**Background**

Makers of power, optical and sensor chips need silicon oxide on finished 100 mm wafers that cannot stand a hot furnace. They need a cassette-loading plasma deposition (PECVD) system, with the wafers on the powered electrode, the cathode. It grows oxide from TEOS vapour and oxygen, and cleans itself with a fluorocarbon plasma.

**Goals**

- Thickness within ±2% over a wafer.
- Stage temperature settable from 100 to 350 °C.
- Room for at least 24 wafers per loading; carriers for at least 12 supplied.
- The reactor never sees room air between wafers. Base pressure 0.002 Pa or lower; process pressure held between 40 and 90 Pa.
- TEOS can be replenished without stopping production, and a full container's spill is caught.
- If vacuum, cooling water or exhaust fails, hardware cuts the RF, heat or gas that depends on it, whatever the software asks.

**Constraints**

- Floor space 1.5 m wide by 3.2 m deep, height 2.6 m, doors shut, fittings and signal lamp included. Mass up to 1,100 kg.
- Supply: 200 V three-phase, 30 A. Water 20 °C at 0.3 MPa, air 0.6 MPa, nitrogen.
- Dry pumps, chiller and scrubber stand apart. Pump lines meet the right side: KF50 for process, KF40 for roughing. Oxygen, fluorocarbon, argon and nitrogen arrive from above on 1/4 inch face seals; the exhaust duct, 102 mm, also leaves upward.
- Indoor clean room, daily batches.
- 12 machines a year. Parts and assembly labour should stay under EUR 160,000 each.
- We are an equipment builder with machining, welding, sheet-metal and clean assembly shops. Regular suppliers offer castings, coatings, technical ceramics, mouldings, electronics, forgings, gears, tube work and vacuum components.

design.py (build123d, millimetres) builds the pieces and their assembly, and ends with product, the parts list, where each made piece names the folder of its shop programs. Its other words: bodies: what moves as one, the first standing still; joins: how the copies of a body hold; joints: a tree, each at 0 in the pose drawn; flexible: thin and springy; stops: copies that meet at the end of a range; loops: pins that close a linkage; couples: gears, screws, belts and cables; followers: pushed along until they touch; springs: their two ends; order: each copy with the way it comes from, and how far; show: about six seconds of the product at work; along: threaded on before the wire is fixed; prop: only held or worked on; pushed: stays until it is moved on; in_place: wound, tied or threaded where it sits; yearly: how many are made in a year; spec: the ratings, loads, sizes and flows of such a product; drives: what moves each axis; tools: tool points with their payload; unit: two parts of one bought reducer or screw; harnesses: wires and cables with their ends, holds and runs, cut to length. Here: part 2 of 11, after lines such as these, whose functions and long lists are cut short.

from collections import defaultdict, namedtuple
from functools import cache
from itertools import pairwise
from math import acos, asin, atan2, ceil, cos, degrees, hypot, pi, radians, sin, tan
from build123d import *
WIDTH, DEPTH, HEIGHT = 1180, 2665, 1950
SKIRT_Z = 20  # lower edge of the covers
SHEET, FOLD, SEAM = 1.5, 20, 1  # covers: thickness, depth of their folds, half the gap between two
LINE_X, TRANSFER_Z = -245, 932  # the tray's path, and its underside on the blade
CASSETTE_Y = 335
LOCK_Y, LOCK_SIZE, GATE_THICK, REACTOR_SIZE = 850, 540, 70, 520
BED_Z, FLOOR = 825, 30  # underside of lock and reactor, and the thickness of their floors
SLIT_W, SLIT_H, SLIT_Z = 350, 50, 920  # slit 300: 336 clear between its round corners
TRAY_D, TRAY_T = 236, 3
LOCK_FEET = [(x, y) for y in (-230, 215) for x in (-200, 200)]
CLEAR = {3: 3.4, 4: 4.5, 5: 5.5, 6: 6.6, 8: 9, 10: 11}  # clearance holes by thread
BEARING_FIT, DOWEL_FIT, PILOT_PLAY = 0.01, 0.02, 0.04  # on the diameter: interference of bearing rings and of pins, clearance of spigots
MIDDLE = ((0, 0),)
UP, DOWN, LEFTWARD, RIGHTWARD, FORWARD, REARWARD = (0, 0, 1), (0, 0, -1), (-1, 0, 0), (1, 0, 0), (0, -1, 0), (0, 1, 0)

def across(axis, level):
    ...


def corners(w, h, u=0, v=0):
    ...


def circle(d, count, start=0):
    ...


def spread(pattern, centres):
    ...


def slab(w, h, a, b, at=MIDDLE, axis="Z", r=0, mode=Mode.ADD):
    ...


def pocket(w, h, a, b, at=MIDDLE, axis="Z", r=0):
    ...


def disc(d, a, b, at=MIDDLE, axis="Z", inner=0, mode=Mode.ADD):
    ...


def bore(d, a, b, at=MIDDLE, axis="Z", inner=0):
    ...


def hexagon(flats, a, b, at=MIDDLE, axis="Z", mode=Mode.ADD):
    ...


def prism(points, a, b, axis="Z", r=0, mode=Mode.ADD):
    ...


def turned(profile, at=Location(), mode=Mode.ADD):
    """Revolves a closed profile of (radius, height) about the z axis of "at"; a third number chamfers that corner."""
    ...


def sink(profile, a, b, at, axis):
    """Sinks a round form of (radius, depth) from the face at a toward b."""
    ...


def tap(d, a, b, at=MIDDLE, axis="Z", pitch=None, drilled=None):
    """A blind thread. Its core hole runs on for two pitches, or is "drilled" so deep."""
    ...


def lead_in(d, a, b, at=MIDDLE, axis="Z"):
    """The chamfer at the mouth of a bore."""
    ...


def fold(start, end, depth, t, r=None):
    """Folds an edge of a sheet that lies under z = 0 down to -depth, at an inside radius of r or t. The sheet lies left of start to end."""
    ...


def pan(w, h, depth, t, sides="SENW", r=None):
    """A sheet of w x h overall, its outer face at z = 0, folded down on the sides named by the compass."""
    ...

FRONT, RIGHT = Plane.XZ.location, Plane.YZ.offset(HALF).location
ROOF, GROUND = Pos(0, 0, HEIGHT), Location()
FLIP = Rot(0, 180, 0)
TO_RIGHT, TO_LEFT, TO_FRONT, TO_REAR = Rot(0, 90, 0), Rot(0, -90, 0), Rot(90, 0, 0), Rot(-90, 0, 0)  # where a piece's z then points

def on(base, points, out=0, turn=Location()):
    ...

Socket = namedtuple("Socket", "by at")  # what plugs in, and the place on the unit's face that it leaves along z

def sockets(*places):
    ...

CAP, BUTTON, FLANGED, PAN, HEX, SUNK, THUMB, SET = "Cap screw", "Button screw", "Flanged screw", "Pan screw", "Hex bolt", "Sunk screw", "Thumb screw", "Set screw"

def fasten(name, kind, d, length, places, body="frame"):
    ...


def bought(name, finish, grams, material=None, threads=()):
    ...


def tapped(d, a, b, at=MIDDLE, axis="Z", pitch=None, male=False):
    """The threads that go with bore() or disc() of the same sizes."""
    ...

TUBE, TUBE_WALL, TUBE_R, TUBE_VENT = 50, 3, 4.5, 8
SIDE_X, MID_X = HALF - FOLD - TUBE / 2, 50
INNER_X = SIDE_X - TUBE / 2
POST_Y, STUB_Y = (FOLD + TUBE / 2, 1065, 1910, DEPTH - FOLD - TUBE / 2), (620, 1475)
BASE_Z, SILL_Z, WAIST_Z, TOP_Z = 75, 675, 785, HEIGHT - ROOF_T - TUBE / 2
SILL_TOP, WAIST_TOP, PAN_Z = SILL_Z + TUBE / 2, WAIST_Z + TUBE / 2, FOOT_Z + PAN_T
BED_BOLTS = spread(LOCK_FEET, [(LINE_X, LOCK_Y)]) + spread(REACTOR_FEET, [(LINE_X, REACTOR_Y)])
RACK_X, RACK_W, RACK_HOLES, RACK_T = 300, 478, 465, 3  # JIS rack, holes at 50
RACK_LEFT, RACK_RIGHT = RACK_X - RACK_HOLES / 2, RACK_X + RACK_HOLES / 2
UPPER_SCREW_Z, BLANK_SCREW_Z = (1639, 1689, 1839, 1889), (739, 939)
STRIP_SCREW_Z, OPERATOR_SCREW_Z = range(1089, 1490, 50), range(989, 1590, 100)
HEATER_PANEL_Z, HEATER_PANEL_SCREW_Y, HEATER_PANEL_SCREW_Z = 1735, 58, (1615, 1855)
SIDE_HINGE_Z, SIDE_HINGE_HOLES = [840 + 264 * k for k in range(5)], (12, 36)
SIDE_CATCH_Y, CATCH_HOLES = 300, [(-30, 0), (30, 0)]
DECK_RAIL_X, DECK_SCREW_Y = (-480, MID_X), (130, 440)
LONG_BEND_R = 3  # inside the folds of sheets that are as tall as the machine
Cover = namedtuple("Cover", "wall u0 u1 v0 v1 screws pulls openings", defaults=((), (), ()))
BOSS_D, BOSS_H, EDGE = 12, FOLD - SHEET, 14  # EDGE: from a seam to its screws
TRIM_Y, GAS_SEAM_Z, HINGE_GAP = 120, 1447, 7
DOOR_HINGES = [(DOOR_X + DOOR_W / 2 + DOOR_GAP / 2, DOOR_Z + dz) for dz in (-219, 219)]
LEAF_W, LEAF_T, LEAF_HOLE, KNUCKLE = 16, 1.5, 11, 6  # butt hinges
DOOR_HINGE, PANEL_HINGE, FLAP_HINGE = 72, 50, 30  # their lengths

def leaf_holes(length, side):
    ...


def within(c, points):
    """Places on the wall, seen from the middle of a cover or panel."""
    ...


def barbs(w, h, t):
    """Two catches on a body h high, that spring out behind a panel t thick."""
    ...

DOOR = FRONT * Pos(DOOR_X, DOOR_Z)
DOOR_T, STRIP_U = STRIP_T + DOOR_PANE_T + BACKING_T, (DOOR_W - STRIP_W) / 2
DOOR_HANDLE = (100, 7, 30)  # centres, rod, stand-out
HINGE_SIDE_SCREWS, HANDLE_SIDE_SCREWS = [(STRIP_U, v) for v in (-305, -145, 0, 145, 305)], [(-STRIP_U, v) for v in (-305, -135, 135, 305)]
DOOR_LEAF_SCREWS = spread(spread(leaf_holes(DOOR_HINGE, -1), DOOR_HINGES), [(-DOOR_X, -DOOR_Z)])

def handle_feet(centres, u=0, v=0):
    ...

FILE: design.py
@cache
def make_hinge_leaf(length, side):
    """One leaf of a butt hinge along y: side 1 has the outer knuckles and the pin, side -1 the middle knuckle."""
    axis, third = [(0, KNUCKLE / 2)], length / 6
    with BuildPart() as leaf:
        slab(LEAF_W - 3.5, length, 0, LEAF_T, [(side * (LEAF_W + 3.5) / 2, 0)])
        for a, b in [(-length / 2, -third), (third, length / 2)] if side > 0 else [(0.1 - third, third - 0.1)]:
            disc(KNUCKLE - 0.2, a, b, axis, "Y")
            slab(4, LEAF_T, a, b, [(side * 2.5, LEAF_T / 2)], "Y")
        disc(2.5, -third, third, axis, "Y") if side > 0 else bore(2.6, -third, third, axis, "Y")
        bore(CLEAR[3], 0, LEAF_T, leaf_holes(length, side))
    return leaf.part


fasten("door strips", PAN, 4, 10, on(DOOR, HINGE_SIDE_SCREWS + HANDLE_SIDE_SCREWS), "loading door")
fasten("door handle", CAP, 4, 25, on(DOOR, handle_feet(DOOR_HANDLE[0], -STRIP_U), -DOOR_T, FLIP), "loading door")
fasten("door leaves", BUTTON, 3, 12, on(DOOR, DOOR_LEAF_SCREWS, LEAF_T), "loading door")
fasten("door hinges", BUTTON, 3, 8, on(FRONT, spread(leaf_holes(DOOR_HINGE, 1), DOOR_HINGES), LEAF_T))

# ---------------------------------------------------------------- Side door
# L-shaped, over the electrical bay and the main breaker.
SIDE_DOOR = Cover(RIGHT, TRIM_Y + 3 * SEAM, POST_Y[1] - HINGE_GAP, SKIRT_Z, HEIGHT)
SIDE_DOOR_STEP = (STUB_Y[0] - 2 * SEAM, WAIST_Z + 3 * SEAM)
SIDE_HANDLE, SIDE_HANDLE_AT = (152, 12, 42), (217, 1139)
SIDE_STOP_AT, STOP_HOLE = (954, 1145), 22.3
SWITCH_PLATE_AT, SWITCH_PLATE_HOLES = (310, 536), corners(204, 134)
RATING_PLATE_AT, RATING_PLATE_HOLES = (310, 317), corners(146, 128)
MAIN_SWITCH_AT, MAIN_SWITCH_HOLES, RELEASE_AT, RELEASE_CUT = (256, 536), corners(80, 80), (396, 540), (16, 60)
RIB_Y, RIB_Z = (165, 587), (752, 1805, 1916)
RIB_SCREWS = [(RIB_Y[0], RIB_Z[0]), (RIB_Y[0], RIB_Z[1]), (RIB_Y[1], RIB_Z[0]), (RIB_Y[1], RIB_Z[2])]
SIDE_HINGE_L, SIDE_HINGE_OUT, HINGE_FOLD, HINGE_SCREW_IN = 95, 6, 16, 10
SIDE_HINGES = on(RIGHT, [(POST_Y[1], z) for z in SIDE_HINGE_Z])


@cache
def make_side_door():
    c, bend = SIDE_DOOR, LONG_BEND_R + SHEET
    u0, u1, u2, v0, v1, v2 = c.u0 + bend, SIDE_DOOR_STEP[0] - bend, c.u1 - bend, c.v0 + bend, SIDE_DOOR_STEP[1] + bend, c.v1 - bend
    with BuildPart() as door:
        prism(within(c, [(u0, v0), (u1, v0), (u1, v1), (u2, v1), (u2, v2), (u0, v2)]), -SHEET, 0)
        for edge in [(u0, v0), (u1, v0)], [(u1, v0), (u1, v1 - FOLD)], [(u1 + FOLD, v1), (u2 - FOLD, v1)], [(u2, v2), (u0, v2)], [(u0, v2), (u0, v0)]:
            fold(*within(c, edge), HINGE_FOLD, SHEET, LONG_BEND_R)
        fold(*within(c, [(u2, v1), (u2, v2)]), HINGE_FOLD, SHEET, LONG_BEND_R)
        hinge_screws = within(c, [(c.u1, z + d) for z in SIDE_HINGE_Z for d in SIDE_HINGE_HOLES])
        bore(CLEAR[4], hinge_screws[0][0] - bend, hinge_screws[0][0], [(v, -HINGE_SCREW_IN) for u, v in hinge_screws], "X")
        bore(CLEAR[4], -SHEET, 0, within(c, handle_feet(SIDE_HANDLE[0], *SIDE_HANDLE_AT) + RIB_SCREWS))
        bore(STOP_HOLE, -SHEET, 0, within(c, [SIDE_STOP_AT]))
        pocket(196, 110, -SHEET, 0, within(c, [SWITCH_PLATE_AT]), r=3)
        bore(3, -SHEET, 0, within(c, spread(SWITCH_PLATE_HOLES, [SWITCH_PLATE_AT]) + spread(RATING_PLATE_HOLES, [RATING_PLATE_AT])))
    return door.part


RIB_MIDDLE = (RIB_Z[0] + RIB_Z[2]) / 2


@cache
def make_door_rib():
    with BuildPart() as rib:  # a channel that stiffens the door
        pan(40, RIB_Z[2] - RIB_Z[0] + 30, 15, 2, "EW")
        bore(4, -2, 0, [(0, z - RIB_MIDDLE) for z in RIB_Z])
    return rib.part


@cache
def make_side_hinge():
    """The lower half of a corner hinge, with its headed pin and the foot that lies on the post."""
    axis, half = [(0, SIDE_HINGE_OUT)], SIDE_HINGE_L / 2
    with BuildPart() as hinge:
        disc(12, -half, 0, axis, "Y")
        prism([(-21, -FOLD), (3, -FOLD), (3, SIDE_HINGE_OUT), (-3, SIDE_HINGE_OUT), (-3, 3 - FOLD), (-21, 3 - FOLD)], -half, 0, "Y")
        disc(6, 0, half, axis, "Y")
        disc(10, half - 1.9, half, axis, "Y")
        bore(CLEAR[4], -FOLD, 3 - FOLD, [(-15, -d) for d in SIDE_HINGE_HOLES])
    return hinge.part


SIDE_LEAF_HOLES = [(d, -HINGE_SCREW_IN) for d in SIDE_HINGE_HOLES]


@cache
def make_side_hinge_leaf():
    axis, top = [(0, SIDE_HINGE_OUT)], SIDE_HINGE_L / 2 - 2
    with BuildPart() as leaf:
        disc(12, 0, top, axis, "Y")
        prism([(-HINGE_GAP, -15), (-1, -15), (2, SIDE_HINGE_OUT), (-5, SIDE_HINGE_OUT), (-HINGE_GAP, 0)], 0, top, "Y")
        bore(6.1, 0, top, axis, "Y")
        bore(4, -HINGE_GAP, 2, SIDE_LEAF_HOLES, "X")
    return leaf.part


@cache
def make_door_catch():
    with BuildPart() as catch:
        slab(76, 24, 0, 4, r=3)
        slab(46, 24, 4, BOSS_H, r=2)
        bore(CLEAR[4], 0, 4, CATCH_HOLES)
    return catch.part


DOOR_CATCH = "magnetic door catch with coded safety switch, 24 V, 40 N"


@cache
def make_switch_plate():
    middle = [(-SWITCH_PLATE_AT[0], -SWITCH_PLATE_AT[1])]
    with BuildPart() as plate:
        slab(224, 154, 0, SHEET, r=3)
        bore(CLEAR[3], 0, SHEET, SWITCH_PLATE_HOLES)
        bore(40, 0, SHEET, spread([MAIN_SWITCH_AT], middle))
        bore(3, 0, SHEET, spread(spread(MAIN_SWITCH_HOLES, [MAIN_SWITCH_AT]), middle))
        pocket(*RELEASE_CUT, 0, SHEET, spread([RELEASE_AT], middle))
    return plate.part


MAIN_SWITCH = RIGHT * Pos(*MAIN_SWITCH_AT, SHEET)
SWITCH_SQUARE, SWITCH_PLAY, SWITCH_REACH = 8, 0.6, 17  # the breaker's shaft, which ends so far beyond the switch plate and bears on 20 of its length


@cache
def make_main_switch_base():
    with BuildPart() as base:
        slab(100, 104, 0, 5, r=4)
        disc(84, 5, 10)
        bore(20.1, 0, 10)
        bore(CLEAR[3], 0, 5, MAIN_SWITCH_HOLES)
        bore(6.5, 4, 5, MAIN_SWITCH_HOLES)
    return base.part


@cache
def make_main_switch_knob():
    with BuildPart() as knob:
        turned([(0, -10), (15, -10), (15, -0.1), (10, -0.1), (10, 10), (36, 10), (34, 18), (0, 18)])
        slab(20, 64, 18, 34, r=6)
        pocket(SWITCH_SQUARE + SWITCH_PLAY, SWITCH_SQUARE + SWITCH_PLAY, -10, SWITCH_REACH + 6)
        lead_in(SWITCH_SQUARE, -10, -2)  # the funnel finds the shaft as the door shuts
    return knob.part


@cache
def make_door_release():
    with BuildPart() as release:
        slab(24, 70, 0, 7, r=4)
        slab(RELEASE_CUT[0] - 0.2, RELEASE_CUT[1] - 0.2, -12, 0)
        pocket(10, 44, 4, 7, r=3)
        barbs(10, RELEASE_CUT[1] - 0.2, SHEET)
    return release.part


@cache
def make_rating_plate():
    with BuildPart() as plate:
        slab(156, 138, 0, 1, r=3)
        bore(CLEAR[3], 0, 1, RATING_PLATE_HOLES)
    return plate.part


fasten("door ribs", BUTTON, 4, 8, on(RIGHT, RIB_SCREWS), "side door")
fasten("side handle", PAN, 4, 10, on(RIGHT, handle_feet(SIDE_HANDLE[0], *SIDE_HANDLE_AT), -SHEET, FLIP), "side door")
fasten("switch plate", PAN, 3, 6, on(RIGHT * Pos(*SWITCH_PLATE_AT), SWITCH_PLATE_HOLES, SHEET), "side door")
fasten("rating plate", PAN, 3, 6, on(RIGHT * Pos(*RATING_PLATE_AT), RATING_PLATE_HOLES, 1), "side door")
fasten("main switch", PAN, 3, 6, on(MAIN_SWITCH, MAIN_SWITCH_HOLES, 4), "side door")
fasten("side leaves", BUTTON, 4, 8, [at * Pos(-HINGE_GAP - SHEET, v, out) * TO_LEFT for at in SIDE_HINGES for v, out in SIDE_LEAF_HOLES], "side door")
fasten("side hinges", BUTTON, 4, 8, [at * Pos(-15, -d, 3 - FOLD) for at in SIDE_HINGES for d in SIDE_HINGE_HOLES])
fasten("side catch", PAN, 4, 10, on(RIGHT * Pos(SIDE_CATCH_Y, WAIST_Z), CATCH_HOLES, 4 - FOLD))


# ================================================================ Control panels
RACK = FRONT * Pos(0, 0, RACK_T - FOLD)
HEATER_FACE, HEATER_PANEL_T = FRONT * Pos(0, 0, -42), 3
RACK_U = (RACK_X - RACK_W / 2, RACK_X + RACK_W / 2)
PANEL_HINGES = [(78, 1011), (78, 1564)]
UPPER_PANEL = Cover(RACK, *RACK_U, 1615, 1913, [(u, z) for u in (RACK_LEFT, RACK_RIGHT) for z in UPPER_SCREW_Z])
OPERATOR_PANEL = Cover(RACK, PANEL_HINGES[0][0] + 0.5, RACK_U[1], 965, 1613, [(RACK_RIGHT, z) for z in OPERATOR_SCREW_Z])
RACK_STRIP = Cover(RACK, RACK_U[0], PANEL_HINGES[0][0] - 0.5, 965, 1613, [(RACK_LEFT, z) for z in STRIP_SCREW_Z])
BLANK_PANEL = Cover(RACK, *RACK_U, 712, 962, [(u, z) for u in (RACK_LEFT, RACK_RIGHT) for z in BLANK_SCREW_Z])
HEATER_PANEL = Cover(HEATER_FACE, -INNER_X, MID_X - TUBE / 2, HEATER_PANEL_Z - 150, HEATER_PANEL_Z + 150)

CONTROLLER_CUT, BUTTON_CUT, PLUG_HOLE = 45, 22, 25
BLANK_HOLES, PROTECTOR_HOLES = corners(41, 41), corners(18, 42, 9, 0)
Fittings = namedtuple("Fittings", "controllers blanks protectors green red white plugs")
COLUMNS, ROWS, BUTTON_COLUMNS = (117, 186, 255), (1832, 1763, 1693), (386, 436, 486)
UPPER = Fittings([(u, ROWS[0]) for u in COLUMNS], [(u, v) for v in ROWS[1:] for u in COLUMNS], [(316, v) for v in ROWS],
                 [(BUTTON_COLUMNS[0], v) for v in ROWS[::2]], [*((BUTTON_COLUMNS[1], v) for v in ROWS[::2]), (BUTTON_COLUMNS[2], ROWS[1])],
                 [(BUTTON_COLUMNS[2], ROWS[0])], [*((u, ROWS[1]) for u in BUTTON_COLUMNS[:2]), (BUTTON_COLUMNS[2], ROWS[2])])
HEATER_ROWS = (1795, 1723, 1652)
HEATER = Fittings([*((u, HEATER_ROWS[0]) for u in (-432, -317, -202)), *((u, v) for u in (-432, -375) for v in HEATER_ROWS[1:]), (-317, HEATER_ROWS[2])],
                  [(-317, HEATER_ROWS[1])], [(u, HEATER_ROWS[0]) for u in (-383, -268, -153)],
                  *([(u, v) for v in HEATER_ROWS[1:]] for u in (-259, -203, -147)), [])
SCREEN_AT, SCREEN_CUT, FRONT_STOP_AT = (RACK_X, 1335), (340, 274), (455, 1536)
SMALL_BUTTONS, SMALL_CUT = [(322, 1086), (383, 1086)], 16
SOUNDER_AT, SOUNDER_CUT, METER_AT, METER_CUT = (451, 1085), 66, (450, 1004), (45, 22)
KEY_AT, KEY_POCKET, KEY_PLATE_HOLES = (198, 1039), (98, 80, 40), corners(138, 112)
FLAP_HINGES, FLAP_T = [(-56, -32), (-56, 32)], 6
KEY_PLATE = RACK * Pos(*KEY_AT)
FLAP_FACE = KEY_PLATE * Pos(0, 0, SHEET + FLAP_T)
HALF_TURN = Rot(0, 0, 180)


def fitted(kind, out=0):
    """Where the fittings of one kind sit: first on the upper panel, then on the heater panel."""
    return on(RACK, getattr(UPPER, kind), out) + on(HEATER_FACE, getattr(HEATER, kind), out)


def rack_plate(c):
    slab(c.u1 - c.u0, c.v1 - c.v0, -RACK_T, 0, r=1)
    bore(CLEAR[5], -RACK_T, 0, within(c, c.screws))


def fitting_holes(c, f):
    pocket(CONTROLLER_CUT, CONTROLLER_CUT, -RACK_T, 0, within(c, f.controllers))
    bore(40, -RACK_T, 0, within(c, f.blanks))
    bore(3, -RACK_T, 0, within(c, spread(BLANK_HOLES, f.blanks)))
    bore(16, -RACK_T, 0, within(c, spread([(0, 5)], f.protectors)))
    bore(CLEAR[3], -RACK_T, 0, within(c, spread(PROTECTOR_HOLES, f.protectors)))
    pocket(BUTTON_CUT, BUTTON_CUT, -RACK_T, 0, within(c, f.green + f.red + f.white))


@cache
def make_upper_panel():
    with BuildPart() as panel:
        rack_plate(UPPER_PANEL)
        fitting_holes(UPPER_PANEL, UPPER)
        bore(PLUG_HOLE, -RACK_T, 0, within(UPPER_PANEL, UPPER.plugs))
    return panel.part


@cache
def make_heater_panel():
    c = HEATER_PANEL
    with BuildPart() as panel:
        pan(c.u1 - c.u0, c.v1 - c.v0, 26, HEATER_PANEL_T, "EW", 4)
        fitting_holes(c, HEATER)
        bore(CLEAR[5], -WIDTH, WIDTH, [(z - HEATER_PANEL_Z, HEATER_FACE.position.Y - HEATER_PANEL_SCREW_Y) for z in HEATER_PANEL_SCREW_Z], "X")
    return panel.part


@cache
def make_operator_panel():
    c = OPERATOR_PANEL
    with BuildPart() as panel:
        rack_plate(c)
        pocket(*SCREEN_CUT, -RACK_T, 0, within(c, [SCREEN_AT]))
        bore(STOP_HOLE, -RACK_T, 0, within(c, [FRONT_STOP_AT]))
        pocket(SMALL_CUT, SMALL_CUT, -RACK_T, 0, within(c, SMALL_BUTTONS))
        pocket(SOUNDER_CUT, SOUNDER_CUT, -RACK_T, 0, within(c, [SOUNDER_AT]))
        pocket(*METER_CUT, -RACK_T, 0, within(c, [METER_AT]))
        pocket(KEY_POCKET[0] + 8, KEY_POCKET[1] + 8, -RACK_T, 0, within(c, [KEY_AT]), r=3)
        bore(4, -RACK_T, 0, within(c, spread(KEY_PLATE_HOLES, [KEY_AT])))
        bore(3, -RACK_T, 0, within(c, spread(leaf_holes(PANEL_HINGE, 1), PANEL_HINGES) + spread(spread(leaf_holes(FLAP_HINGE, -1), FLAP_HINGES), [KEY_AT])))
    return panel.part


@cache
def make_rack_strip():
    with BuildPart() as strip:
        rack_plate(RACK_STRIP)
        bore(3, -RACK_T, 0, within(RACK_STRIP, spread(leaf_holes(PANEL_HINGE, -1), PANEL_HINGES)))
    return strip.part


@cache
def make_blank_panel():
    with BuildPart() as panel:
        rack_plate(BLANK_PANEL)
    return panel.part


# Pairs of rack screws on the left also hold two finger tabs and two keeper plates.
TAB_Z, KEEPER_Z, PAIR = (1664, 1864), (1114, 1464), [(0, -25), (0, 25)]


@cache
def make_panel_tab():
    with BuildPart() as tab:
        pan(18, 72, 16, SHEET, "W")
        bore(CLEAR[5], -SHEET, 0, spread(PAIR, [(3, 0)]))
    return tab.part


@cache
def make_keeper_plate():
    with BuildPart() as plate:
        slab(13, 64, 0, SHEET, r=1)
        bore(CLEAR[5], 0, SHEET, PAIR)
    return plate.part


RAISED = spread(PAIR, [(RACK_LEFT, z) for z in TAB_Z + KEEPER_Z])
fasten("rack", PAN, 5, 10, [RACK * Pos(*p, SHEET * (p in RAISED)) for p in UPPER_PANEL.screws + RACK_STRIP.screws + BLANK_PANEL.screws])
fasten("heater panel", PAN, 5, 10, [Pos(x, HEATER_PANEL_SCREW_Y, z) * turn for z in HEATER_PANEL_SCREW_Z
                                    for x, turn in ((HEATER_PANEL.u0 + HEATER_PANEL_T, TO_RIGHT), (HEATER_PANEL.u1 - HEATER_PANEL_T, TO_LEFT))])
PANEL_SCREWS = {f"panel screw {k}": at for k, at in enumerate(on(RACK, OPERATOR_PANEL.screws), 1)}  # undone to open the operator panel
PANEL_SCREW_TURN = 10 * 360
for name, at in PANEL_SCREWS.items():
    fasten(name, PAN, 5, 10, [at], name)


def panel_case(w, h, depth):
    """The thin-walled case of an instrument that snaps into a cut-out of w x h."""
    slab(w - 0.2, h - 0.2, -depth, 0)
    pocket(w - 3, h - 3, 1.5 - depth, -0.5)
    barbs(w / 2, h - 0.2, RACK_T)


CONTROLLER_DEPTH, PROTECTOR_DEPTH, BUTTON_DEPTH, SCREEN_DEPTH, SOUNDER_DEPTH, METER_DEPTH = 78, 48, 40, 55, 45, 48
CONTROLLER_PINS, PROTECTOR_PINS = [(u, v) for v in (15, 5, -5, -15) for u in (-14, 14)], corners(18, 30, 9, 0)
SCREEN_SOCKETS = [Socket(by, Pos(u, -80, -SCREEN_DEPTH) * FLIP) for by, u in (("pluggable 5.08 3", 20), ("RJ45", -40))]


@cache
def make_temperature_controller():
    with BuildPart() as unit:
        slab(48, 48, 0, 8, r=2)
        pocket(40, 24, 7.5, 8, [(0, 8)], r=1)
        slab(7, 5, 8, 8.8, [(u, -15) for u in (-15, -5, 5, 15)], r=1)
        panel_case(CONTROLLER_CUT, CONTROLLER_CUT, CONTROLLER_DEPTH)
        pocket(5, 5, -CONTROLLER_DEPTH, 1 - CONTROLLER_DEPTH, CONTROLLER_PINS)
    return unit.part


@cache
def make_blanking_plate():
    with BuildPart() as plate:
        slab(50, 50, 0, SHEET, r=2)
        bore(CLEAR[3], 0, SHEET, BLANK_HOLES)
    return plate.part


@cache
def make_circuit_protector():
    with BuildPart() as unit:
        slab(36, 52, -PROTECTOR_DEPTH, 0, [(9, 0)], r=2)
        disc(15, 0, 6, [(0, 5)])
        disc(6, 6, 16, [(0, 7)])
        bore(3, -6, 0, PROTECTOR_HOLES)
    return unit.part


for name, face, f in ("upper", RACK, UPPER), ("heater", HEATER_FACE, HEATER):
    fasten(f"{name} fittings", PAN, 3, 6, on(face, spread(BLANK_HOLES, f.blanks), SHEET) + on(face, spread(PROTECTOR_HOLES, f.protectors)))


@cache
def make_push_button(w, h, cut):
    with BuildPart() as button:
        slab(w, h, 0, 8, r=2)
        slab(w - 5, h - 5, 8, 11, r=1.5)
        panel_case(cut, cut, BUTTON_DEPTH)
    return button.part


@cache
def make_hole_plug():
    r = PLUG_HOLE / 2 - 0.1
    with BuildPart() as plug:
        turned([(0, 3), (13, 3), (15, 1.5), (15, 0), (r, 0), (r, -RACK_T), (r + 0.5, -RACK_T), (r - 0.4, -10), (r - 1.2, -10), (r - 1.2, 0), (0, 0)])
    return plug.part


@cache
def make_touch_panel():
    with BuildPart() as unit:
        slab(356, 290, 0, 8, r=5)
        chamfer(unit.edges().group_by(Axis.Z)[-1], 3)
        pocket(304, 230, 5, 8)
        panel_case(*SCREEN_CUT, SCREEN_DEPTH)
        sockets(*SCREEN_SOCKETS)
    return unit.part


@cache
def make_touch_screen():
    with BuildPart() as glass:
        slab(303, 229, 0, 1)
    return glass.part


TOUCH_PANEL = "15 inch touch panel, 24 V 30 W, with spring clips"


@cache
def make_sounder():
    with BuildPart() as unit:
        slab(80, 80, 0, 12, r=7)
        fillet(unit.edges().group_by(Axis.Z)[-1], 2)
        for d in (24, 40, 56):
            bore(d, 10, 12, inner=d - 7)
        panel_case(SOUNDER_CUT, SOUNDER_CUT, SOUNDER_DEPTH)
    return unit.part


@cache
def make_hour_meter():
    with BuildPart() as unit:
        slab(48, 24, 0, 4, r=1)
        pocket(34, 11, 3, 4, [(0, 2)])
        panel_case(*METER_CUT, METER_DEPTH)
    return unit.part


STOP_GUARD_T, STOP_STROKE, STOP_DEPTH = 1.5, 5, 45
STOPS = [RACK * Pos(*FRONT_STOP_AT), RIGHT * Pos(*SIDE_STOP_AT, STOP_GUARD_T)]


@cache
def make_stop_switch():
    with BuildPart() as switch:
        turned([(0, -STOP_DEPTH), (10, -STOP_DEPTH), (10, -14), (11, -14), (11, 0), (31, 0), (31, 1.5), (15, 2), (15, 16), (6.05, 16), (6.05, 6), (8, 6), (8, 3 - STOP_STROKE), (0, 3 - STOP_STROKE)])
    return switch.part


@cache
def make_stop_button():
    with BuildPart() as button:
        turned([(0, 3), (7.9, 3), (7.9, 6), (6, 6), (6, 16 + STOP_STROKE), (20, 16 + STOP_STROKE), (20, 34), (0, 34)])
        fillet(button.edges().sort_by(Axis.Z)[-1], 6)
    return button.part


@cache
def make_stop_guard():
    with BuildPart() as guard:
        turned([(STOP_HOLE / 2, 0), (50, 0), (50, 3), (49, 4), (45, 4), (42, STOP_GUARD_T), (STOP_HOLE / 2, STOP_GUARD_T)])
    return guard.part


EMERGENCY_STOP = "latching emergency stop 40 mm, two NC contacts, with legend disc"


@cache
def make_key_plate():
    with BuildPart() as plate:
        slab(158, 132, 0, SHEET, r=5)
        pocket(KEY_POCKET[0] - 2 * SHEET, KEY_POCKET[1] - 2 * SHEET, 0, SHEET, r=1)
        bore(CLEAR[4], 0, SHEET, KEY_PLATE_HOLES)
        bore(CLEAR[3], 0, SHEET, spread(leaf_holes(FLAP_HINGE, -1), FLAP_HINGES))
        bore(CLEAR[3], 0, SHEET, spread(leaf_holes(FLAP_HINGE, 1), FLAP_HINGES)[::3])  # for the tips of the flap's outer screws
    return plate.part


KEY_SWITCH_AT, KEY_DEPTH = (8, 0), 40


@cache
def make_key_pocket():
    with BuildPart() as cup:
        pan(*KEY_POCKET, SHEET)
        bore(STOP_HOLE, -SHEET, 0, [(-KEY_SWITCH_AT[0], KEY_SWITCH_AT[1])])
    return cup.part


@cache
def make_key_switch():
    with BuildPart() as switch:
        turned([(0, -KEY_DEPTH), (10, -KEY_DEPTH), (10, -12), (11, -12), (11, 0), (15, 0), (14, 7), (9, 8), (9, 11), (0, 11)])
        slab(22, 22, -1, 1, [(0, 21)], "X", r=7)
        bore(5, -1, 1, [(0, 26)], "X")
    return switch.part


@cache
def make_key_flap():
    with BuildPart() as flap:
        slab(111, 98, -FLAP_T, 0, r=4)
        bore(3, -FLAP_T, 0, spread(leaf_holes(FLAP_HINGE, 1), FLAP_HINGES))
    return flap.part


@cache
def make_flap_packer():
    with BuildPart() as packer:
        slab(12, 98, -FLAP_T, 0, r=2)
        bore(CLEAR[3], -FLAP_T, 0, [(0, v) for u, v in spread(leaf_holes(FLAP_HINGE, -1), FLAP_HINGES)])
    return packer.part


fasten("key plate", PAN, 4, 10, on(KEY_PLATE, KEY_PLATE_HOLES, SHEET), "operator panel")
fasten("flap hinges", BUTTON, 3, 12, on(FLAP_FACE, spread(leaf_holes(FLAP_HINGE, -1), FLAP_HINGES), LEAF_T), "operator panel")
fasten("flap leaves", BUTTON, 3, 8, on(FLAP_FACE, spread(leaf_holes(FLAP_HINGE, 1), FLAP_HINGES), LEAF_T), "key flap")
fasten("panel hinges", PAN, 3, 6, on(RACK, spread(leaf_holes(PANEL_HINGE, -1), PANEL_HINGES), LEAF_T))
fasten("panel leaves", PAN, 3, 6, on(RACK, spread(leaf_holes(PANEL_HINGE, 1), PANEL_HINGES), LEAF_T), "operator panel")


# ================================================================ Machine elements
# Everything from here on lies behind the covers, but for the cassette, the instruments in the lower windows and the outlets on the right side.
BEARINGS = {686: (6, 13, 5), 6800: (10, 19, 5), 6802: (15, 24, 5), 6001: (12, 28, 8), 6008: (40, 68, 15)}


@cache
def make_inner_ring(code):
    d, outside, width = BEARINGS[code]
    with BuildPart() as ring:
        disc(d + 0.32 * (outside - d), 0, width, inner=d)
    return ring.part


@cache
def make_outer_ring(code):
    d, outside, width = BEARINGS[code]
    with BuildPart() as ring:
        disc(outside, 0, width, inner=outside - 0.32 * (outside - d))
        disc(outside, 0.3, width - 0.3, inner=d + 0.32 * (outside - d) + 0.04)
    return ring.part


def bearing(code, k):
    return [f"Inner ring {code}-{k}", f"Outer ring {code}-{k}"]


def journal(code):
    d = BEARINGS[code][0]
    return d + (BEARING_FIT if d > 6 else BEARING_FIT / 2)  # k5 to m5


def seat(code):
    return BEARINGS[code][1] - BEARING_FIT  # M7


CIRCLIPS = {6: (5, 0.7, 11), 15: (14.3, 1, 19), 40: (37.5, 1.75, 46)}  # by shaft: groove, thickness, outside (DIN 6799, DIN 471)


def circlip_groove(d, level, axis="Z"):
    root, t, outside = CIRCLIPS[d]
    bore(outside, level, level + t + 0.1, axis=axis, inner=root)


@cache
def make_circlip(d):
    root, t, outside = CIRCLIPS[d]
    with BuildPart() as clip:
        disc(outside, 0, t, inner=root)
        pocket(outside, 4.1, 0, t, [(outside / 2, 0)])
    return clip.part


# Inductive home sensors look along z from their tip; "nut" gives the faces of the lock nut behind it, "sees" the rated distance.
Sensor = namedtuple("Sensor", "d pitch length nut sees")


@cache
def make_home_sensor(s):
    with BuildPart() as sensor:
        turned([(0, 0), (0.4 * s.d, 0), (0.4 * s.d, -2), (s.d / 2, -2), (s.d / 2, -s.length), (0, -s.length)])
        hexagon(round(1.6 * s.d), -max(s.nut), -min(s.nut))
    return sensor.part


def home_sensor(s):
    return bought(f"inductive sensor M{s.d} x {s.length} with lock nut and lead, {s.sees} mm on all metals, 24 V", "nickel", s.d * s.length / 20, threads=tapped(s.d, -2, -s.length, pitch=s.pitch, male=True))


# Static O-rings are squeezed by a fifth to a quarter, to a metal stop.
GROOVE_DEPTH, GROOVE_WIDTH, LID_CORD, CORD, FINE_CORD, OBLONG_R = 0.75, 1.3, 5.3, 3.5, 2, 16


def o_ring(d, cord):
    return {"bought": f"ORING {d - cord:g}x{cord:g}", "material": "rubber FKM"}


def sunk(cord):
    """From a groove's mouth down to the middle of its ring."""
    return Pos(0, 0, (0.5 - GROOVE_DEPTH) * cord)


def groove(d, cord, face, at=MIDDLE, axis="Z", into=-1):
    bore(d + GROOVE_WIDTH * cord, *sorted((face, face + into * GROOVE_DEPTH * cord)), at, axis, d - GROOVE_WIDTH * cord)


def dovetail(d, cord, face):
    """The section of a groove that keeps its ring when the lid is raised."""
    mouth, foot, floor = 0.48 * cord, 0.88 * cord, face - GROOVE_DEPTH * cord
    return [(d / 2 - mouth, face), (d / 2 - foot, floor), (d / 2 + foot, floor), (d / 2 + mouth, face)]


def oblong_groove(w, h, face, z, into):
    with BuildSketch(across("Y", face)) as track:
        with Locations((0, z)):
            for side, mode in (1, Mode.ADD), (-1, Mode.SUBTRACT):
                RectangleRounded(w + side * GROOVE_WIDTH * CORD, h + side * GROOVE_WIDTH * CORD, OBLONG_R + side * GROOVE_WIDTH * CORD / 2, mode=mode)
    extrude(track.sketch, GROOVE_DEPTH * CORD, dir=(0, into, 0), mode=Mode.SUBTRACT)


@cache
def make_o_ring(d, cord):
    with BuildPart() as ring:
        Torus(d / 2, cord / 2)
    return ring.part


@cache
def make_oblong_ring(w, h):
    with BuildPart() as ring:
        with BuildSketch(mode=Mode.PRIVATE) as track:
            RectangleRounded(w, h, OBLONG_R)
        path = track.sketch.wire()
        with BuildSketch(Plane(path @ 0, z_dir=path % 0)):
            Circle(CORD / 2)
        sweep(path=path)
    return ring.part


@cache
def make_sleeve(inner, outer, length, edge=0):
    with BuildPart() as sleeve:
        disc(outer, 0, length, inner=inner)
        if edge:
            chamfer(sleeve.edges().filter_by(GeomType.CIRCLE), edge)
    return sleeve.part


@cache
def make_dowel(d, length):
    with BuildPart() as pin:
        disc(d, 0, length)
        chamfer(pin.edges().filter_by(GeomType.CIRCLE), 0.6)
    return pin.part


# Stepper motors stand with their face at z = 0 and the shaft up. A spacer houses the coupling, and its spigot centres it on what is driven.
Frame = namedtuple("Frame", "side holes screw pilot shaft spacer coupling spigot")
NEMA23, NEMA17 = Frame(57, 47.14, 5, 38.1, (8, 24), 55, (30, 35, 12), 44), Frame(42, 31, 3, 22, (5, 16), 30, (18, 22, 6), 28)
SMALL_MOTOR_L, SPIGOT_H = 33, 1.5
ELEVATOR_MOTOR_L, SWING_MOTOR_L, REACH_MOTOR_L = 130, 54, 110
REACH_SENSOR, REACH_SENSOR_V = Sensor(5, 0.5, 35, (22, 24.5), 1), 50  # it screws into the spacer


def motor_holes(size):
    return corners(size.holes, size.holes)


def coupling_gap(size):
    return (size.spacer - size.coupling[1]) / 2


def motor_socket(size, length):
    return Socket("Micro-Fit 2x5", Pos(0, -size.side / 2, 11 - length) * TO_FRONT)


@cache
def make_motor(size, length):
    with BuildPart() as case:
        slab(size.side, size.side, -length, 0, r=4)
        disc(size.pilot, 0, 1.6)
        sockets(motor_socket(size, length))
        bore(size.shaft[0] + 0.1, -20, 2)
        bore(CLEAR[size.screw], -length, 0, motor_holes(size))
        if size is NEMA23:
            pocket(20, 20, -length, -5, corners(size.side, size.side), r=4)
    return case.part


@cache
def make_motor_shaft(size):
    d, length = size.shaft
    with BuildPart() as shaft:
        disc(d, -20, length)
        pocket(2, d, 5, length, [(d / 2 + 0.5, 0)])
    return shaft.part


@cache
def make_spacer(size):
    top = size.spacer + SPIGOT_H - 0.2
    with BuildPart() as spacer:
        slab(size.side, size.side, 0, size.spacer, r=4)
        disc(size.spigot - PILOT_PLAY, size.spacer, top)
        bore(size.pilot + 0.1, 0, top)
        bore(CLEAR[size.screw], 0, size.spacer, motor_holes(size))
        pocket(size.pilot / 2, size.coupling[1], 0, size.side, [(0, size.spacer / 2)], "Y", r=4.5)  # for the coupling's key
        if size is NEMA23:
            bore(REACH_SENSOR.d, -size.side, 0, [(0, REACH_SENSOR_V)], "X")
    return spacer.part


@cache
def make_motor_spacer():
    return make_spacer(NEMA23)


@cache
def make_small_motor_spacer():
    return make_spacer(NEMA17)


@cache
def make_coupling(size):
    d, length, driven = size.coupling
    with BuildPart() as coupling:
        disc(d, 0, length, inner=size.shaft[0])
        bore(driven, length / 2, length)
        bore(d, length / 3, 2 * length / 3, inner=d - 3)
    return coupling.part


# Compact air cylinders stand with their face at z = 0 and the rod up.
Bore = namedtuple("Bore", "side holes rod piston")
BORE40, BORE25 = Bore(52, 40, 16, 40), Bore(40, 28, 12, 25)
PISTON_T, CYLINDER_CAP, PORT_OUT = 10, 10, 14
GATE_CYLINDER_L, SEAT_CYLINDER_L, PIN_CYLINDER_L = 110, 35, 53


def reed_switches(stroke):
    """One for each end of the stroke: rod out, rod in."""
    return [(-5, -15), (5, -15 - stroke)]


def air_ports(length):
    return [(0, -7), (0, 7 - length)]


CYLINDER_COUNTERBORE = 10


@cache
def make_cylinder(size, length, stroke):
    half = size.side / 2
    with BuildPart() as case:
        slab(size.side, size.side, -length, 0, r=4)
        bore(size.piston, -CYLINDER_CAP - PISTON_T - stroke, -CYLINDER_CAP)
        bore(size.rod + 0.1, -CYLINDER_CAP, 0)
        bore(CLEAR[5], -length, 0, corners(size.holes, size.holes))
        bore(9, -length, CYLINDER_COUNTERBORE - length, corners(size.holes, size.holes))
        disc(11, half, half + PORT_OUT, air_ports(length), "X")  # push-in speed controllers
        bore(6, half + 2, half + PORT_OUT, air_ports(length), "X")
        slab(4, 22, -half - 2, -half, reed_switches(stroke), "X", r=1)
    return case.part


@cache
def make_piston_rod(size, inside, outside, stud):
    """The piston lies "inside" under the cap; the rod's shoulder stands "outside" over the face."""
    top = -CYLINDER_CAP - inside
    with BuildPart() as rod:
        disc(size.piston - 0.1, top - PISTON_T, top)
        disc(size.rod, top, outside)
        disc(stud, outside, outside + 10)
    return rod.part


BACKLASH = 0.05


def spur_teeth(module, teeth, a, b):
    """Involute teeth of 20 degrees; the first stands on +x."""
    pitch, pressure = module * teeth / 2, radians(20)
    base, root, tip = pitch * cos(pressure), pitch - 1.25 * module, pitch + module

    def flank(r, side, k=0):
        lean = acos(min(base / r, 1))
        turn = 2 * pi * k / teeth + side * ((pi * module / 2 - BACKLASH) / (2 * pitch) + tan(pressure) - pressure - tan(lean) + lean)
        return r * cos(turn), r * sin(turn)

    with BuildSketch(across("Z", a)) as outline:
        with BuildLine(mode=Mode.PRIVATE) as tooth:
            for side in (-1, 1):
                ThreePointArc(*(flank(r, side) for r in (max(base, root), pitch, tip)))
                if root < base:
                    Line(flank(root, side), flank(base, side))
            RadiusArc(flank(tip, 1), flank(tip, -1), tip)
            RadiusArc(flank(root, -1, 1), flank(root, 1), root)
        make_face([at * edge for at in PolarLocations(0, teeth) for edge in tooth.edges()])
    extrude(outline.sketch, b - a, dir=UP)


def countersinks(d, face, at, turn=Location()):
    for place in on(GROUND, at, face, turn):
        turned([(0, 0), (1.12 * d, 0), (0, -1.12 * d)], place, Mode.SUBTRACT)

# KF flanges (ISO 2861): outside, recess, tube, bore
KF = {25: (40, 26.2, 25.4, 22.2), 40: (55, 41.2, 38.1, 34.9), 50: (75, 52.2, 50.8, 47.6)}
KF_WEB, KF_NECK, PIPE_WALL, STUB_L, SIDE_STUB_L = 3.9, 20, 1.6, 80, 40


def kf_flange(size, length, at=Location()):
    """A flange whose face lies at "at" and looks along its z, with its neck behind."""
    outside, recess, tube, clear = (d / 2 for d in KF[size])
    back = 3 + (outside - tube) * tan(radians(15))
    turned([(clear, -length), (tube, -length), (tube, -back), (outside, -3), (outside, 0), (recess, 0), (recess, -2.5), (clear, -2.5)], at)


# ================================================================ Loading bay and cassette elevator
LOADER = Pos(LINE_X, CASSETTE_Y)
BAY_W, BAY_Y, BAY_H, DECK_T = 520, (76, 490), 720, 10
DECK_Z = SILL_TOP + DECK_T
BAY_SIDE_L = BAY_Y[1] - BAY_Y[0] - FOLD - 2

BAY_SIDE_V, BAY_BACK_V = BAY_Y[0] + BAY_SIDE_L / 2 - CASSETTE_Y, BAY_Y[1] - CASSETTE_Y
WALL_SCREW_IN, WALL_SCREW_PITCH = 12, 300
BAY_SCREWS = corners(BAY_W - 2 * WALL_SCREW_IN, WALL_SCREW_PITCH, 0, BAY_SIDE_V) + [(side * WALL_SCREW_PITCH / 2, BAY_BACK_V - WALL_SCREW_IN) for side in (-1, 1)]
DECK_SCREWS = [(x - LINE_X, y - CASSETTE_Y) for x in DECK_RAIL_X for y in DECK_SCREW_Y]
ELEVATOR_TRAVEL, SCREW_LEAD = 170, 5
TABLE, TABLE_Z = (330, 280, 15), 745
GUIDES, GUIDE_D, GUIDE_L, BUSHING_HOLES = [(-90, 0), (90, 0)], 20, 330, circle(43, 4, 45)
PILLARS, PLATE_T, MOTOR_PLATE_Z, NUT_HOLES, CAP_HOLES = corners(90, 90), 20, 345, circle(38, 4, 45), circle(40, 3, 90)
CROSSHEAD_Z = TABLE_Z - GUIDE_L - PLATE_T
CASSETTE, CASSETTE_T, CASSETTE_Z = (270, 250, 143), 8, TABLE_Z + TABLE[2]
CASSETTE_PINS, CASSETTE_GUIDES = [(-70, 40), (70, 40)], corners(300, 230)  # the pins take the cassette one way round only
SLOTS, SLOT_PITCH, FIRST_SLOT, COMB_T = 10, 12, 20, 15
# A tray travels in the grooves of the combs, slides down their ramps, and lies between the lips of its shelves
SHELF_W, SHELF_L, SHELF_T, SHELF_SEAT, LIP_H, LIP_R = 15, 130, 3, 110, 1.2, 3.2
COMB_GROOVE, RAMP_L, RAMP_TOP = 2.5, 80, 3.1
COMB_GROOVE_H = SLOT_PITCH - SHELF_T - RAMP_TOP
SHELF_TOPS = [FIRST_SLOT - CASSETTE_T + k * SLOT_PITCH for k in range(SLOTS)]
BATCH = 5  # trays, in the upper slots
LOADED_TRAY = f"Tray-{BATCH}"
COMB_SCREWS, CASSETTE_STOPS = corners(CASSETTE[0] - COMB_T, 200), [(-88, -91), (88, -91)]
COMB_H = CASSETTE[2] - 2 * CASSETTE_T
WAFER_D, WAFER_T, POCKET_DEPTH, POCKETS = 100, 0.525, 0.6, circle(122, 3, 90)
FILTER_HOLES = corners(420, 200)
ELEVATOR_SENSOR, ELEVATOR_SENSOR_AT = Sensor(8, 1, 60, (25, 29), 2), (42, 0)  # it sees the lowered crosshead


@cache
def make_deck():
    x0, x1 = -INNER_X + 2 - LINE_X, MID_X + TUBE / 2 - LINE_X
    with BuildPart() as deck:
        slab(x1 - x0, BAY_Y[1] - BAY_Y[0], 0, DECK_T, [((x0 + x1) / 2, sum(BAY_Y) / 2 - CASSETTE_Y)], r=3)
        bore(GUIDE_D + 2, 0, DECK_T, GUIDES)
        bore(5, 0, DECK_T, spread(BUSHING_HOLES, GUIDES))
        bore(CLEAR[6], 0, DECK_T, PILLARS + DECK_SCREWS)
        countersinks(6, DECK_T, PILLARS + DECK_SCREWS)
        bore(4, 0, DECK_T, BAY_SCREWS)
        pocket(120, 10, 0, DECK_T, [(x, y) for x in (-140, 0, 140) for y in (-230, -205, -180)], r=4.9)  # the clean air leaves downward
    return deck.part


def bay_wall(length):
    pan(length, BAY_H, FOLD, SHEET, "SN")
    holes = [(side * WALL_SCREW_PITCH / 2, -WALL_SCREW_IN) for side in (-1, 1)]
    bore(CLEAR[4], -BAY_H, 0, holes, "Y")
    bore(3, 0, BAY_H, holes, "Y")


@cache
def make_bay_side():
    with BuildPart() as wall:
        bay_wall(BAY_SIDE_L)
    return wall.part


@cache
def make_bay_back():
    with BuildPart() as wall:
        bay_wall(BAY_W)
        pocket(SLIT_W, SLIT_H, -SHEET, 0, [(0, SLIT_Z - DECK_Z - BAY_H / 2)], r=10)
    return wall.part


@cache
def make_bay_ceiling():
    with BuildPart() as ceiling:
        slab(BAY_W, BAY_Y[1] - BAY_Y[0], 0, 2, [(0, sum(BAY_Y) / 2 - CASSETTE_Y)], r=3)
        pocket(360, 220, 0, 2, r=10)
        bore(CLEAR[3], 0, 2, BAY_SCREWS)
        bore(4, 0, 2, FILTER_HOLES)
    return ceiling.part


FILTER_INLET = Socket("M8 3", Pos(140, -130, 95) * TO_FRONT)


@cache
def make_filter_unit():
    with BuildPart() as unit:
        slab(440, 260, 0, 3, r=3)
        slab(400, 260, 3, 125, r=3)
        pocket(360, 220, 0, 6)
        bore(170, 85, 125, inner=70)
        bore(CLEAR[4], 0, 3, FILTER_HOLES)
        sockets(FILTER_INLET)
    return unit.part


BAY_MIDDLE = LOADER * Pos(0, 0, DECK_Z + BAY_H / 2)
fasten("deck", SUNK, 6, 20, on(LOADER, DECK_SCREWS, DECK_Z))
fasten("bay walls", BUTTON, 4, 8, on(LOADER, BAY_SCREWS, DECK_Z + SHEET))
fasten("bay ceiling", PAN, 3, 6, on(LOADER, BAY_SCREWS, DECK_Z + BAY_H + 2))
fasten("filter unit", BUTTON, 4, 8, on(LOADER, FILTER_HOLES, DECK_Z + BAY_H + 5))
CATCH_RISE = 60
LOADING_CATCH = FRONT * Pos(-450, SILL_TOP + CATCH_RISE, -DOOR_T - BOSS_H)


@cache
def make_catch_plate():
    with BuildPart() as plate:
        slab(80, CATCH_RISE + 12, -5, 0, [(0, 6 - CATCH_RISE / 2)])
        bore(4, -5, 0, CATCH_HOLES)
    return plate.part


fasten("loading catch", PAN, 4, 10, on(LOADING_CATCH, CATCH_HOLES, 4))


@cache
def make_elevator_table():
    with BuildPart() as table:
        slab(*TABLE[:2], 0, TABLE[2], r=6)
        bore(CLEAR[6], 0, TABLE[2], GUIDES)
        bore(11, 7, TABLE[2], GUIDES)
        bore(8 - DOWEL_FIT, 0, TABLE[2], CASSETTE_PINS)
        bore(5, 0, TABLE[2], CASSETTE_GUIDES)
    return table.part


@cache
def make_cassette_guide():
    with BuildPart() as guide:
        turned([(CLEAR[5] / 2, 0), (14.8, 0), (14.8, 7), (11, 12), (5, 12), (5, 6), (CLEAR[5] / 2, 6)])
    return guide.part


@cache
def make_tapped_rod(d, length, thread):
    with BuildPart() as rod:
        disc(d, 0, length)
        chamfer(rod.edges().filter_by(GeomType.CIRCLE), 0.5)
        tap(thread, 0, 2.5 * thread)
        tap(thread, length, length - 2.5 * thread)
    return rod.part


@cache
def make_guide_shaft():
    return make_tapped_rod(GUIDE_D, GUIDE_L, 6)


@cache
def make_pillar():
    return make_tapped_rod(20, SILL_TOP - MOTOR_PLATE_Z - PLATE_T, 6)


@cache
def make_ball_bushing():
    with BuildPart() as bushing:
        disc(54, -8, 0)
        disc(32, -80, -8)
        bore(GUIDE_D + 0.04, -80, 0)
        bore(CLEAR[5], -8, 0, BUSHING_HOLES)
    return bushing.part


@cache
def make_elevator_buffer():
    return make_sleeve(GUIDE_D - 0.05, 32, TABLE_Z - DECK_Z, 1)


@cache
def make_crosshead():
    with BuildPart() as head:
        slab(215, 56, 0, PLATE_T, r=8)
        bore(28.1, 0, PLATE_T)
        bore(5, 0, PLATE_T, NUT_HOLES)
        bore(CLEAR[6], 0, PLATE_T, GUIDES)
    return head.part


@cache
def make_ball_nut():
    with BuildPart() as nut:
        disc(48, -10, 0)
        disc(28, 0, 32)
        bore(16.1, -10, 32)
        bore(CLEAR[5], -10, 0, NUT_HOLES)
        bore(9, -10, -6, NUT_HOLES)
    return nut.part


@cache
def make_ball_screw():
    with BuildPart() as screw:
        turned([(0, -44), (6, -44), (6, -16), (journal(6001) / 2, -15), (journal(6001) / 2, 0), (8, 0), (8, 260, 1), (0, 260)])
    return screw.part


@cache
def make_motor_plate():
    with BuildPart() as plate:
        slab(116, 116, 0, PLATE_T, r=10)
        bore(24, 0, PLATE_T)
        bore(seat(6001), PLATE_T - 2 * BEARINGS[6001][2], PLATE_T)
        lead_in(seat(6001), PLATE_T, PLATE_T - 0.5)
        bore(NEMA23.spigot, 0, SPIGOT_H)
        bore(ELEVATOR_SENSOR.d, 0, PLATE_T, [ELEVATOR_SENSOR_AT])
        bore(CLEAR[6], 0, PLATE_T, PILLARS)
        bore(5, 0, PLATE_T, motor_holes(NEMA23))
        tap(4, PLATE_T, PLATE_T - 10, CAP_HOLES)
    return plate.part


@cache
def make_bearing_cap():
    with BuildPart() as cap:
        disc(52, 0, 3, inner=24)
        bore(CLEAR[4], 0, 3, CAP_HOLES)
    return cap.part


SCREW_FOOT = LOADER * Pos(0, 0, MOTOR_PLATE_Z + PLATE_T)
ELEVATOR_MOTOR = LOADER * Pos(0, 0, MOTOR_PLATE_Z - NEMA23.spacer)
ELEVATOR_STEPPER, BALL_SCREW = "NEMA 23 stepper motor with encoder and brake, 24 V 3 A, 1.2 N m", "ball screw 16 x 5 with flanged nut"
fasten("bushings", CAP, 5, 16, on(LOADER, spread(BUSHING_HOLES, GUIDES), SILL_TOP - 8, FLIP))
fasten("pillar heads", SUNK, 6, 20, on(LOADER, PILLARS, DECK_Z))
fasten("pillar feet", CAP, 6, 30, on(LOADER, PILLARS, MOTOR_PLATE_Z, FLIP))
fasten("bearing cap", CAP, 4, 10, on(SCREW_FOOT, CAP_HOLES, 3))
fasten("elevator motor", CAP, 5, 80, on(ELEVATOR_MOTOR, motor_holes(NEMA23), -5, FLIP))
fasten("ball nut", CAP, 5, 16, on(LOADER, NUT_HOLES, CROSSHEAD_Z - 6, FLIP), "elevator")
fasten("crosshead", CAP, 6, 30, on(LOADER, GUIDES, CROSSHEAD_Z, FLIP), "elevator")
fasten("table", CAP, 6, 20, on(LOADER, GUIDES, TABLE_Z + 7), "elevator")
fasten("cassette guides", CAP, 5, 16, on(LOADER, CASSETTE_GUIDES, CASSETTE_Z + 6), "elevator")


@cache
def make_cassette_plate():
    with BuildPart() as plate:
        slab(*CASSETTE[:2], 0, CASSETTE_T, r=2)
        pocket(100, 150, 0, CASSETTE_T, r=20)
        bore(8.2, 0, CASSETTE_T, CASSETTE_PINS)
        bore(CLEAR[4], 0, CASSETTE_T, COMB_SCREWS + CASSETTE_STOPS)
        countersinks(4, CASSETTE_T, COMB_SCREWS + CASSETTE_STOPS)
    return plate.part


@cache
def make_cassette_comb():
    """A side wall with ten shelves, which point to -x."""
    wall = -COMB_T / 2
    holes = [(0, v) for u, v in COMB_SCREWS[::2]]
    with BuildPart() as comb:
        slab(COMB_T, CASSETTE[1], 0, COMB_H)
        slab(SHELF_L, SHELF_T + LIP_H, wall - SHELF_W, wall, [(0, top + (LIP_H - SHELF_T) / 2) for top in SHELF_TOPS], "X")
        pocket(SHELF_SEAT + 2 * LIP_R, 8, wall - SHELF_W, wall, [(0, top + 4) for top in SHELF_TOPS], "X", r=LIP_R)
        pocket(CASSETTE[1], COMB_GROOVE_H, wall, wall + COMB_GROOVE, [(0, top + RAMP_TOP + COMB_GROOVE_H / 2) for top in SHELF_TOPS], "X")
        for level in (top + RAMP_TOP for top in SHELF_TOPS):
            prism([(wall, level - COMB_GROOVE), (wall + COMB_GROOVE, level), (wall, level)], -RAMP_L / 2, RAMP_L / 2, "Y", mode=Mode.SUBTRACT)
            sink([(COMB_GROOVE, 0), (0, COMB_GROOVE)], wall, 0, [(side * RAMP_L / 2, level) for side in (-1, 1)], "X")
        pocket(30, COMB_H - 30, -COMB_T, COMB_T, [(v, COMB_H / 2) for v in (-88, 88)], "X", r=6)
        tap(4, 0, 10, holes)
        tap(4, COMB_H, COMB_H - 10, holes)
    return comb.part


@cache
def make_cassette_stop():
    return make_tapped_rod(16, COMB_H, 4)


@cache
def make_tray():
    with BuildPart() as tray:
        disc(TRAY_D, 0, TRAY_T)
        bore(WAFER_D + 0.8, TRAY_T - POCKET_DEPTH, TRAY_T, POCKETS)  # wafer pocket 100
    return tray.part


@cache
def make_wafer():
    with BuildPart() as wafer:
        disc(WAFER_D, 0, WAFER_T)
        pocket(40, 10, 0, WAFER_T, [(0, -52.3)])  # flat, 32.5 long
    return wafer.part


CASSETTE_FOOT, CASSETTE_HEAD = LOADER * Pos(0, 0, CASSETTE_Z + CASSETTE_T), LOADER * Pos(0, 0, CASSETTE_Z + CASSETTE_T + COMB_H)
EMPTY_SLOT, *STORED_TRAYS = [LOADER * Pos(0, 0, CASSETTE_Z + FIRST_SLOT + k * SLOT_PITCH) for k in range(SLOTS - BATCH, SLOTS)]
FETCH_HEIGHT = TRANSFER_Z - EMPTY_SLOT.position.Z - 4.5  # the blade then holds the tray 4.5 over its shelves, in the middle of the grooves
fasten("cassette", SUNK, 4, 16, [p for at in (CASSETTE_FOOT * FLIP, CASSETTE_HEAD) for p in on(at, COMB_SCREWS + CASSETTE_STOPS, CASSETTE_T)], "elevator")


# ================================================================ Load lock and transfer arm
LOCK = Pos(LINE_X, LOCK_Y, BED_Z)  # heights in this module count from the lock's underside
LOCK_H, LOCK_BORE, LOCK_SEAL, LOCK_LID_T = 140, 500, 515.3, 20
SLIT_V = SLIT_Z - BED_Z
GATE_BOLTS = corners(436, 50, 0, SLIT_V)
LOCK_PORTS = {"rough": (170, 115), "gauge": (-170, 115), "vent": (-170, -115)}
LOCK_LID_SCREWS, LOCK_HANDLES = corners(490, 490), [(-245, -175), (245, 175)]
ARM_PORT, ARM_BOLTS, ARM_SEAL = 70, circle(110, 6, 30), 85.5
SOCKET, SOCKET_PLAY = 4, 0.1  # depth to which a welded stub sits in its wall, and its clearance
LOCK_R, SLIT_R, LOCK_EYES = 12, 10, corners(400, 460)


def slit(a, b, v=SLIT_V):
    pocket(SLIT_W, SLIT_H, a, b, [(0, v)], "Y", r=SLIT_R)


def floor_ports(at):
    bore(KF[25][3], 0, FLOOR, at)
    bore(KF[25][2] + SOCKET_PLAY, 0, SOCKET, at)


@cache
def make_lock_body():
    half = LOCK_SIZE / 2
    with BuildPart() as body:
        slab(LOCK_SIZE, LOCK_SIZE, 0, LOCK_H, r=LOCK_R)
        bore(LOCK_BORE, FLOOR, LOCK_H)
        slit(-half, half)
        groove(LOCK_SEAL, LID_CORD, LOCK_H)
        bore(ARM_PORT, 0, FLOOR)
        floor_ports(list(LOCK_PORTS.values()))
        tap(6, 0, 16, ARM_BOLTS)
        tap(10, 0, 20, LOCK_FEET)
        tap(6, LOCK_H, LOCK_H - 14, LOCK_LID_SCREWS)
        tap(10, LOCK_H, LOCK_H - 20, LOCK_EYES)  # for eye bolts
        for side in (-1, 1):
            tap(8, side * half, side * (half - 20), GATE_BOLTS, "Y")
    return body.part


def handle_holes(at, t):
    """Counterbored from below, outside the seal."""
    feet = spread(handle_feet(DOOR_HANDLE[0]), at)
    bore(CLEAR[4], 0, t, feet)
    bore(9, 0, t - 10, feet)


@cache
def make_lock_lid():
    with BuildPart() as lid:
        slab(LOCK_SIZE, LOCK_SIZE, 0, LOCK_LID_T, r=LOCK_R)
        bore(CLEAR[6], 0, LOCK_LID_T, LOCK_LID_SCREWS)
        handle_holes(LOCK_HANDLES, LOCK_LID_T)
    return lid.part


fasten("lock feet", CAP, 10, 80, on(GROUND, BED_BOLTS[:4], WAIST_Z - TUBE / 2, FLIP))
fasten("lock lid", CAP, 6, 30, on(LOCK, LOCK_LID_SCREWS, LOCK_H + LOCK_LID_T))
fasten("lock handles", CAP, 4, 25, on(LOCK, spread(handle_feet(DOOR_HANDLE[0]), LOCK_HANDLES), LOCK_H + LOCK_LID_T - 10, FLIP))

# ---------------------------------------------------------------- Drive: a hollow swing shaft, which carries the reach motor and its shaft
SEAL_PLATE_T, HOUSING_H, HOUSING_FLANGE, SWING_PLATE_T, SWING_PLATE_HOLES = 10, 75, 10, 5, circle(76, 4, 45)
